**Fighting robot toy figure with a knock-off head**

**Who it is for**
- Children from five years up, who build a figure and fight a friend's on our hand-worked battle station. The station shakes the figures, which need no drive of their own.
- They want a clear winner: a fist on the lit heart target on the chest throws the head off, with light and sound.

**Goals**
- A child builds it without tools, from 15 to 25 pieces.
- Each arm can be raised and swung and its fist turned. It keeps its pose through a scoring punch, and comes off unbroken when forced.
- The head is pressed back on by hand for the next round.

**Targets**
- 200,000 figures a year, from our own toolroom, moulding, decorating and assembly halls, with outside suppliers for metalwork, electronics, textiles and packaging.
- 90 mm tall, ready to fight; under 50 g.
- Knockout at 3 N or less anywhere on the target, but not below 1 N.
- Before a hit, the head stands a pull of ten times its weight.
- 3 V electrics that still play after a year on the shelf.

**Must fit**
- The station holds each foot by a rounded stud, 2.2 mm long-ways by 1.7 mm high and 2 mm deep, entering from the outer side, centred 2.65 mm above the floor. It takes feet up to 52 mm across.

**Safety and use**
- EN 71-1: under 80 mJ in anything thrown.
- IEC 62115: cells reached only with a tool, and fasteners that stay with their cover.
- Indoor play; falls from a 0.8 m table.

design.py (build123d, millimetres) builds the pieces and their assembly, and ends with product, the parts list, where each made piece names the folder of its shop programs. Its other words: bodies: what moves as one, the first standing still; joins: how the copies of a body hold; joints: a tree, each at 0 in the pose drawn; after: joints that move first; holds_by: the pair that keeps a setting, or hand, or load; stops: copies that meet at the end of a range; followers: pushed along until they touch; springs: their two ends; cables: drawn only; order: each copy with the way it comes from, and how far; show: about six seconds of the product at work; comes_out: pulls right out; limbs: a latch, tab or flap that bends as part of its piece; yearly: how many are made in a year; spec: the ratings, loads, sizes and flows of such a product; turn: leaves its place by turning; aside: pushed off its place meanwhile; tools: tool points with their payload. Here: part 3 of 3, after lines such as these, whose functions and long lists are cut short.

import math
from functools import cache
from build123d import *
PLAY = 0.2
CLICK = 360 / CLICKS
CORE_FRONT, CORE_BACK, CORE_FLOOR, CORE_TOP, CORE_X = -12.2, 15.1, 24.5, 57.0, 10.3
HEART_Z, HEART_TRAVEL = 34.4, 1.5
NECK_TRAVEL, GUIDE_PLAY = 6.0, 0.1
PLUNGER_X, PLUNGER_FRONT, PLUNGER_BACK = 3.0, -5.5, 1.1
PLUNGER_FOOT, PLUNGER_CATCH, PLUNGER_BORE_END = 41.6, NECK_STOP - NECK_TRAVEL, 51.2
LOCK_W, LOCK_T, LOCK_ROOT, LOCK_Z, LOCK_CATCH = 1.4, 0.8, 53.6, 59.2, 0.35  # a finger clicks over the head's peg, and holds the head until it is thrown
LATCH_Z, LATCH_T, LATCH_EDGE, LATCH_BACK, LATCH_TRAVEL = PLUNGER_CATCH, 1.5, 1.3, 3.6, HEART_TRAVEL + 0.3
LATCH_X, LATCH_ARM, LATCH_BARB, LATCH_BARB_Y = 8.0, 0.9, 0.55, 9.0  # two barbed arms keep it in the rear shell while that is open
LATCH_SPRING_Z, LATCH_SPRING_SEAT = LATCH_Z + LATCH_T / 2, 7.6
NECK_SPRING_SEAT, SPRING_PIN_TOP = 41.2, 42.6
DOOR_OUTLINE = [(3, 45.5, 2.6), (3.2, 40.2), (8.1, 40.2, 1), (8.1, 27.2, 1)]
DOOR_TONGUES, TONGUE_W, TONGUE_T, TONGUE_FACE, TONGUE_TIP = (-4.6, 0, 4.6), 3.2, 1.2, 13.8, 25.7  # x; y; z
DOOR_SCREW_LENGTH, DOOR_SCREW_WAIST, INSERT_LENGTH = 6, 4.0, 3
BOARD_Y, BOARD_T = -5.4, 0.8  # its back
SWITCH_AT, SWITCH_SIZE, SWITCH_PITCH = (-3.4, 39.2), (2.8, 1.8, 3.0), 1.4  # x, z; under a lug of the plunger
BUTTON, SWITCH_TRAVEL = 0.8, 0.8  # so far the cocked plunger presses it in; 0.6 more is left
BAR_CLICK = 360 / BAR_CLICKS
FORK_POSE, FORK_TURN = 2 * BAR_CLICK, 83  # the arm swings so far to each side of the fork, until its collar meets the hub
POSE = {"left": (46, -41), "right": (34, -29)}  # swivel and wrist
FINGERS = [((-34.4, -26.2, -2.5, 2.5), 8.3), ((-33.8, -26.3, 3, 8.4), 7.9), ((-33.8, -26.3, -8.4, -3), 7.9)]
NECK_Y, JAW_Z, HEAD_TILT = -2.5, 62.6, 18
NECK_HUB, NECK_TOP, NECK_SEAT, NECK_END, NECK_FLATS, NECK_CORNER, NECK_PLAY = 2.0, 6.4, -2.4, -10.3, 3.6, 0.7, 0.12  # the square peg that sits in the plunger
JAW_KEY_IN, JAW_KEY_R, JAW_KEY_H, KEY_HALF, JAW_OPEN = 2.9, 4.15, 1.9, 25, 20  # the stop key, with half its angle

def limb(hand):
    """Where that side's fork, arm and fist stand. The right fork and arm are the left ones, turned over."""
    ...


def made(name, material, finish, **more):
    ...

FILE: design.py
def way_of(place, local):
    """A direction of a placed piece, in the frame of the figure."""
    return list((place * Pos(*local)).position - place.position)


def arm_joints(hand, copy):
    """Swivel, fork and wrist of one arm. Detents hold all three; swivel and wrist turn all round when the figure is picked up."""
    fork, arm, fist = limb(hand)
    name = hand.capitalize()
    return [
        {"name": f"{hand} shoulder", "type": "hinge", "on": "body", "moves": f"{hand} fork", "at": list(fork.position), "axis": [1, 0, 0],
         "lifted": True, "holds_by": [f"Shoulder fork-{copy}", f"{name} armour-1"]},
        {"name": f"{hand} swing", "type": "hinge", "on": f"{hand} fork", "moves": f"{hand} arm", "at": list(arm.position), "axis": way_of(arm, (0, 0, -1)),
         "range": [-FORK_TURN - FORK_POSE, FORK_TURN - FORK_POSE], "holds_by": [f"Shoulder fork-{copy}", f"Arm-{copy}"]},
        {"name": f"{hand} wrist", "type": "hinge", "on": f"{hand} arm", "moves": f"{hand} fist", "at": list(fist.position), "axis": way_of(fist, (1, 0, 0)),
         "lifted": True, "holds_by": [f"Arm-{copy}", f"{name} fist-1"]},
    ]


def arm_steps(hand, copy):
    fork, arm, fist = limb(hand)
    name, out = hand.capitalize(), 1 if hand == "left" else -1
    return [{"put": [f"{name} armour-1"], "from": [out, 0, 0], "travel": 15},
            {"put": [f"Shoulder fork-{copy}"], "from": [out, 0, 0], "travel": 12},
            {"put": [f"Arm-{copy}"], "from": way_of(arm, (1, 0, 0)), "travel": 12},
            {"put": [f"{name} fist-1"], "from": way_of(fist, (out, 0, 0)), "travel": 15}]


def arm_stops(hand, copy):
    """The arm's collar ends the swing."""
    return [{"joint": joint["name"], "at": end, "between": joint["holds_by"]} for joint in arm_joints(hand, copy) for end in joint.get("range", [])]


BLUE = "#1479d0 plastic"
DETECTOR = "detector switch, normally open, 5 V 10 mA, 0.2 N, closes at 0.4 of 1.4 mm"
FORWARD, BACKWARD, UP, DOWN = [0, -1, 0], [0, 1, 0], [0, 0, 1], [0, 0, -1]
FACING = way_of(Rot(X=-HEAD_TILT), FORWARD)
BEHIND = way_of(Rot(X=-HEAD_TILT), BACKWARD)

product = {
    "name": "Fighting figure",
    "yearly": 200000,
    "pieces": {
        **made("Core rear", "ABS", "black plastic"),
        **made("Core front", "ABS", "#d9a04a plastic"),
        **made("Cell door", "ABS", "black plastic"),
        **made("Heart lens", "PC", "#ff6414 translucent plastic"),  # a tinted, light-diffusing grade: it glows all over and hides the board
        **made("Shield", "ABS", BLUE),
        **made("Latch", "acetal (POM)", "black plastic"),  # its catch and its top are greased as it goes in: PAO grease with PTFE, safe on ABS and PC
        **made("Neck plunger", "acetal (POM)", "black plastic"),
        **made("Neck spring", "spring steel", "steel"),
        **made("Latch spring", "spring steel", "steel"),
        **made("Cell contact", "phosphor bronze", "nickel", flexible=True),
        **made("Board", "FR4", "green"),
        **made("Pelvis", "ABS", BLUE),
        **made("Tail", "PP", BLUE),
        **made("Left leg", "ABS", BLUE),
        **made("Right leg", "ABS", BLUE),
        **made("Left armour", "ABS", BLUE),
        **made("Right armour", "ABS", BLUE),
        **made("Shoulder fork", "PP", BLUE),
        **made("Arm", "PP", BLUE),
        **made("Left fist", "ABS", BLUE),
        **made("Right fist", "ABS", BLUE),
        **made("Head carrier", "ABS", BLUE),
        **made("Skull", "ABS", BLUE),
        **made("Brow", "ABS", BLUE),
        **made("Eyes", "ABS", "#a8741c translucent plastic"),  # a clear grade, tinted
        **made("Left jaw", "ABS", BLUE),
        **made("Right jaw", "ABS", BLUE),
        "Shell screw": {"bought": "TAPPING 2x8"},
        "Door screw": {"bought": "captive pan head screw M2x6, cross recess", "finish": "zinc steel", "material": "steel", "grams": 0.2,
                       "threads": [{"male": True, "d": 2, "pitch": 0.4, "from": [0, 0, -DOOR_SCREW_WAIST], "to": [0, 0, -DOOR_SCREW_LENGTH]}]},
        "Door insert": {"bought": "INSERT M2x3"},
        "Cell": {"bought": "LR44 alkaline button cell 1.5 V", "finish": "nickel", "material": "steel", "grams": 1.95},
        "Speaker": {"bought": "film speaker 13 mm 32 ohm 0.1 W with solder pins", "finish": "black plastic", "material": "steel", "grams": 0.8},
        "Switch": {"bought": DETECTOR, "finish": "black plastic", "material": "PA6", "grams": 0.04},
        "Switch button": {"bought": DETECTOR, "finish": "white plastic", "material": "PA6"},
    },
    "bodies": {
        "body": ["Core rear-1"],
        "heart": ["Heart lens-1", "Shield-1"],
        "latch": ["Latch-1"],
        "plunger": ["Neck plunger-1"],
        "button": ["Switch button-1"],
        "head": ["Head carrier-1", "Skull-1", "Brow-1", "Eyes-1"],
        "jaw": ["Left jaw-1", "Right jaw-1"],
        "left fork": ["Shoulder fork-1"], "left arm": ["Arm-1"], "left fist": ["Left fist-1"],
        "right fork": ["Shoulder fork-2"], "right arm": ["Arm-2"], "right fist": ["Right fist-1"],
    },
    "joins": [
        ["Door insert-1", "Core rear-1", "press"],  # it is knurled, and goes in hot
        *[[part, "Board-1", "solder"] for part in ("Speaker-1", "Switch-1", "Cell contact-1", "Cell contact-2")], ["Board-1", "Core rear-1", "press"],
        ["Shield-1", "Heart lens-1", "press"], ["Pelvis-1", "Core rear-1", "press"], ["Tail-1", "Pelvis-1", "press"],
        ["Left leg-1", "Pelvis-1", "press"], ["Right leg-1", "Pelvis-1", "press"],
        ["Left armour-1", "Core rear-1", "press"], ["Right armour-1", "Core rear-1", "press"],
        ["Skull-1", "Head carrier-1", "press"], ["Brow-1", "Skull-1", "press"], ["Eyes-1", "Brow-1", "press"], ["Left jaw-1", "Right jaw-1", "press"],
        ["Head carrier-1", "Neck plunger-1", "snap"],
        ["Shoulder fork-1", "Left armour-1", "snap"], ["Arm-1", "Shoulder fork-1", "snap"], ["Left fist-1", "Arm-1", "snap"],
        ["Shoulder fork-2", "Right armour-1", "snap"], ["Arm-2", "Shoulder fork-2", "snap"], ["Right fist-1", "Arm-2", "snap"],
    ],
    "joints": [
        *arm_joints("left", 1),
        *arm_joints("right", 2),
        {"name": "heart", "type": "slide", "on": "body", "moves": "heart", "at": [0, CORE_FRONT, HEART_Z], "axis": BACKWARD, "range": [0, HEART_TRAVEL]},
        {"name": "latch", "type": "slide", "on": "body", "moves": "latch", "at": [0, LATCH_EDGE, LATCH_SPRING_Z], "axis": BACKWARD, "range": [0, LATCH_TRAVEL]},
        {"name": "neck", "type": "slide", "on": "body", "moves": "plunger", "at": [0, NECK_Y, CORE_TOP], "axis": UP, "range": [0, NECK_TRAVEL], "after": {"heart": HEART_TRAVEL}},
        {"name": "head", "type": "slide", "on": "plunger", "moves": "head", "at": [0, NECK_Y, JAW_Z], "axis": UP, "range": [0, 20], "comes_out": True,
         "holds_by": ["Neck plunger-1", "Head carrier-1"]},
        {"name": "switch", "type": "slide", "on": "body", "moves": "button", "at": [SWITCH_AT[0], BOARD_Y + SWITCH_SIZE[1] / 2, PLUNGER_FOOT], "axis": UP, "range": [0, SWITCH_TRAVEL]},
        {"name": "jaw", "type": "hinge", "on": "head", "moves": "jaw", "at": [0, NECK_Y, JAW_Z], "axis": [1, 0, 0], "range": [0, JAW_OPEN], "holds_by": ["Head carrier-1", "Left jaw-1"]},
    ],
    "stops": [
        *arm_stops("left", 1),
        *arm_stops("right", 2),
        {"joint": "heart", "at": 0, "between": ["Heart lens-1", "Core front-1"]},
        {"joint": "heart", "at": HEART_TRAVEL, "between": ["Heart lens-1", "Core rear-1"]},
        {"joint": "latch", "at": LATCH_TRAVEL, "between": ["Latch-1", "Core rear-1"]},
        {"joint": "neck", "at": NECK_TRAVEL, "between": ["Neck plunger-1", "Core rear-1"]},
        *[{"joint": "jaw", "at": end, "between": ["Left jaw-1", "Head carrier-1"]} for end in (0, JAW_OPEN)],
    ],
    "limbs": [{"name": "lock", "of": "Neck plunger-1", "box": [[-LOCK_W / 2 - PLAY, NECK_Y + NECK_FLATS / 2, LOCK_ROOT + 0.1], [LOCK_W / 2 + PLAY, PLUNGER_BACK + 0.1, JAW_Z]],
               "at": [0, PLUNGER_BACK - LOCK_T / 2, LOCK_ROOT], "axis": [-1, 0, 0], "range": [0, 7]},
              *[{"name": f"{hand} barb", "of": "Latch-1", "box": [[way * LATCH_X - 1.2, LATCH_BACK + 0.3, LATCH_Z - 1], [way * LATCH_X + 1.2, CORE_BACK, LATCH_Z + 2]],
                 "at": [way * (LATCH_X - LATCH_ARM / 2), LATCH_BACK, LATCH_Z], "axis": [0, 0, way], "range": [0, 5]} for hand, way in (("left", 1), ("right", -1))]],
    "followers": [{"joint": "lock", "between": ["lock", "Head carrier-1"], "toward": -1},
                  {"joint": "latch", "between": ["Latch-1", "Heart lens-1", "Neck plunger-1"], "toward": -1},
                  {"joint": "switch", "between": ["Switch button-1", "Neck plunger-1"], "toward": 1}],
    "springs": [
        {"copy": "Neck spring-1", "from": ["body", [0, NECK_Y, NECK_SPRING_SEAT]], "to": ["plunger", [0, NECK_Y, PLUNGER_BORE_END]]},
        {"copy": "Latch spring-1", "from": ["latch", [0, LATCH_BACK, LATCH_SPRING_Z]], "to": ["body", [0, LATCH_SPRING_SEAT, LATCH_SPRING_Z]]},
    ],
    # One rail: 3 V from two LR44 cells in series, about 30 mA on average while an effect plays, 3 uA asleep. It needs no leads: the two
    # contacts' tails, the speaker's pins and the switch's pins are soldered into the board. The chip, behind a diode against reversed cells, drives
    # the LED and, through a transistor, the speaker. It plays when the switch opens, which it does only once the plunger has left the latch.
    # The cells give under 1 W into a short, so there is no fuse.
    "cables": [],

    "order": [
        {"put": ["Core rear-1"]},
        {"put": ["Door insert-1"], "from": BACKWARD, "travel": 10},
        {"group": "module", "steps": [  # soldered and tried on the bench
            {"put": ["Board-1"]},
            {"put": ["Switch-1", "Switch button-1"], "from": BACKWARD, "travel": 6},
            {"put": ["Speaker-1"], "from": BACKWARD, "travel": 6},
            {"put": ["Cell contact-1", "Cell contact-2"], "from": BACKWARD, "travel": 8}]},
        {"put": ["@module"], "from": FORWARD, "travel": 22},
        {"put": ["Latch spring-1"], "from": FORWARD, "travel": 18},
        {"put": ["Latch-1"], "from": FORWARD, "travel": 20},
        {"group": "neck", "steps": [{"put": ["Neck plunger-1"]}, {"put": ["Neck spring-1"], "from": DOWN, "travel": 15}]},
        {"put": ["@neck"], "path": [[0, 0, NECK_TRAVEL - 0.2], [0, -15, 0]], "aside": {part: BACKWARD for part in ("Latch-1", "left barb", "right barb")}},  # it is laid in risen, with the spring's foot on its pin, and cocked in the closed core
        {"group": "chest", "steps": [{"put": ["Core front-1"]}, {"put": ["Heart lens-1"], "from": BACKWARD, "travel": 20}]},
        {"put": ["@chest"], "from": FORWARD, "travel": 24},
        {"put": ["Shell screw-1", "Shell screw-2"], "from": BACKWARD, "travel": 25},
        {"group": "cells", "steps": [{"put": ["Cell-1"]}, {"put": ["Cell-2"], "from": [-1, 0, 0], "travel": 6}]},
        {"put": ["@cells"], "from": BACKWARD, "travel": 15},
        {"put": ["Cell door-1"], "turn": {"at": [0, TONGUE_FACE, DOOR_OUTLINE[-1][1] - PLAY], "axis": [1, 0, 0], "angle": -14}, "path": [[0, 0.5, 2], [0, 10, 0]]},
        {"put": ["Door screw-1"], "from": BACKWARD, "travel": 10},  # its thread forms its way through the door's web, and is captive from then on
        {"put": ["Shield-1"], "from": FORWARD, "travel": 10},
        {"put": ["Pelvis-1"], "from": BACKWARD, "travel": 20},
        {"put": ["Tail-1"], "from": BACKWARD, "travel": 12},
        {"put": ["Left leg-1"], "from": [1, 0, 0], "travel": 10},
        {"put": ["Right leg-1"], "from": [-1, 0, 0], "travel": 10},
        *arm_steps("left", 1),
        *arm_steps("right", 2),
        {"group": "head", "steps": [
            {"put": ["Skull-1"]},
            {"put": ["Brow-1"], "from": FACING, "travel": 15},
            {"put": ["Eyes-1"], "from": BEHIND, "travel": 28},
            {"put": ["Head carrier-1"], "from": BEHIND, "travel": 12},
            {"put": ["Left jaw-1"], "from": [1, 0, 0], "travel": 22},
            {"put": ["Right jaw-1"], "from": [-1, 0, 0], "travel": 22}]},
        {"put": ["@head"], "from": UP, "travel": 15},
    ],
    "show": [
        {"move": {"left shoulder": -4 * CLICK, "left swing": 2 * BAR_CLICK, "left wrist": 4 * CLICK, "right swing": -BAR_CLICK, "jaw": 15}, "seconds": 0.9},
        {"move": {"left shoulder": CLICK, "left swing": -BAR_CLICK, "left wrist": 0, "right shoulder": -3 * CLICK, "right swing": 2 * BAR_CLICK, "right wrist": 3 * CLICK, "jaw": 0}, "seconds": 0.9},
        {"move": {"left shoulder": 0, "left swing": 0, "left wrist": 0, "right shoulder": 0, "right swing": 0, "right wrist": 0}, "seconds": 0.7},
        {"move": {"heart": HEART_TRAVEL}, "seconds": 0.3},
        {"move": {"neck": NECK_TRAVEL}, "seconds": 0.15},
        {"move": {"head": 20, "jaw": 15}, "seconds": 0.4},
        {"move": {"heart": 0}, "seconds": 0.2},
        {"light": True, "seconds": 1},
        {"move": {"head": 0, "jaw": 0}, "seconds": 0.8},
        {"move": {"neck": 0}, "seconds": 0.6},
    ],
    "tools": [{"on": f"{hand.capitalize()} fist-1", "at": list((limb(hand)[2] * Pos(0, FINGERS[0][0][0], 0)).position), "payload_kg": 0} for hand in POSE],  # they strike, and grip nothing
    "spec": {"size": [None, None, 90], "grams": 40, "volts": 3},
}
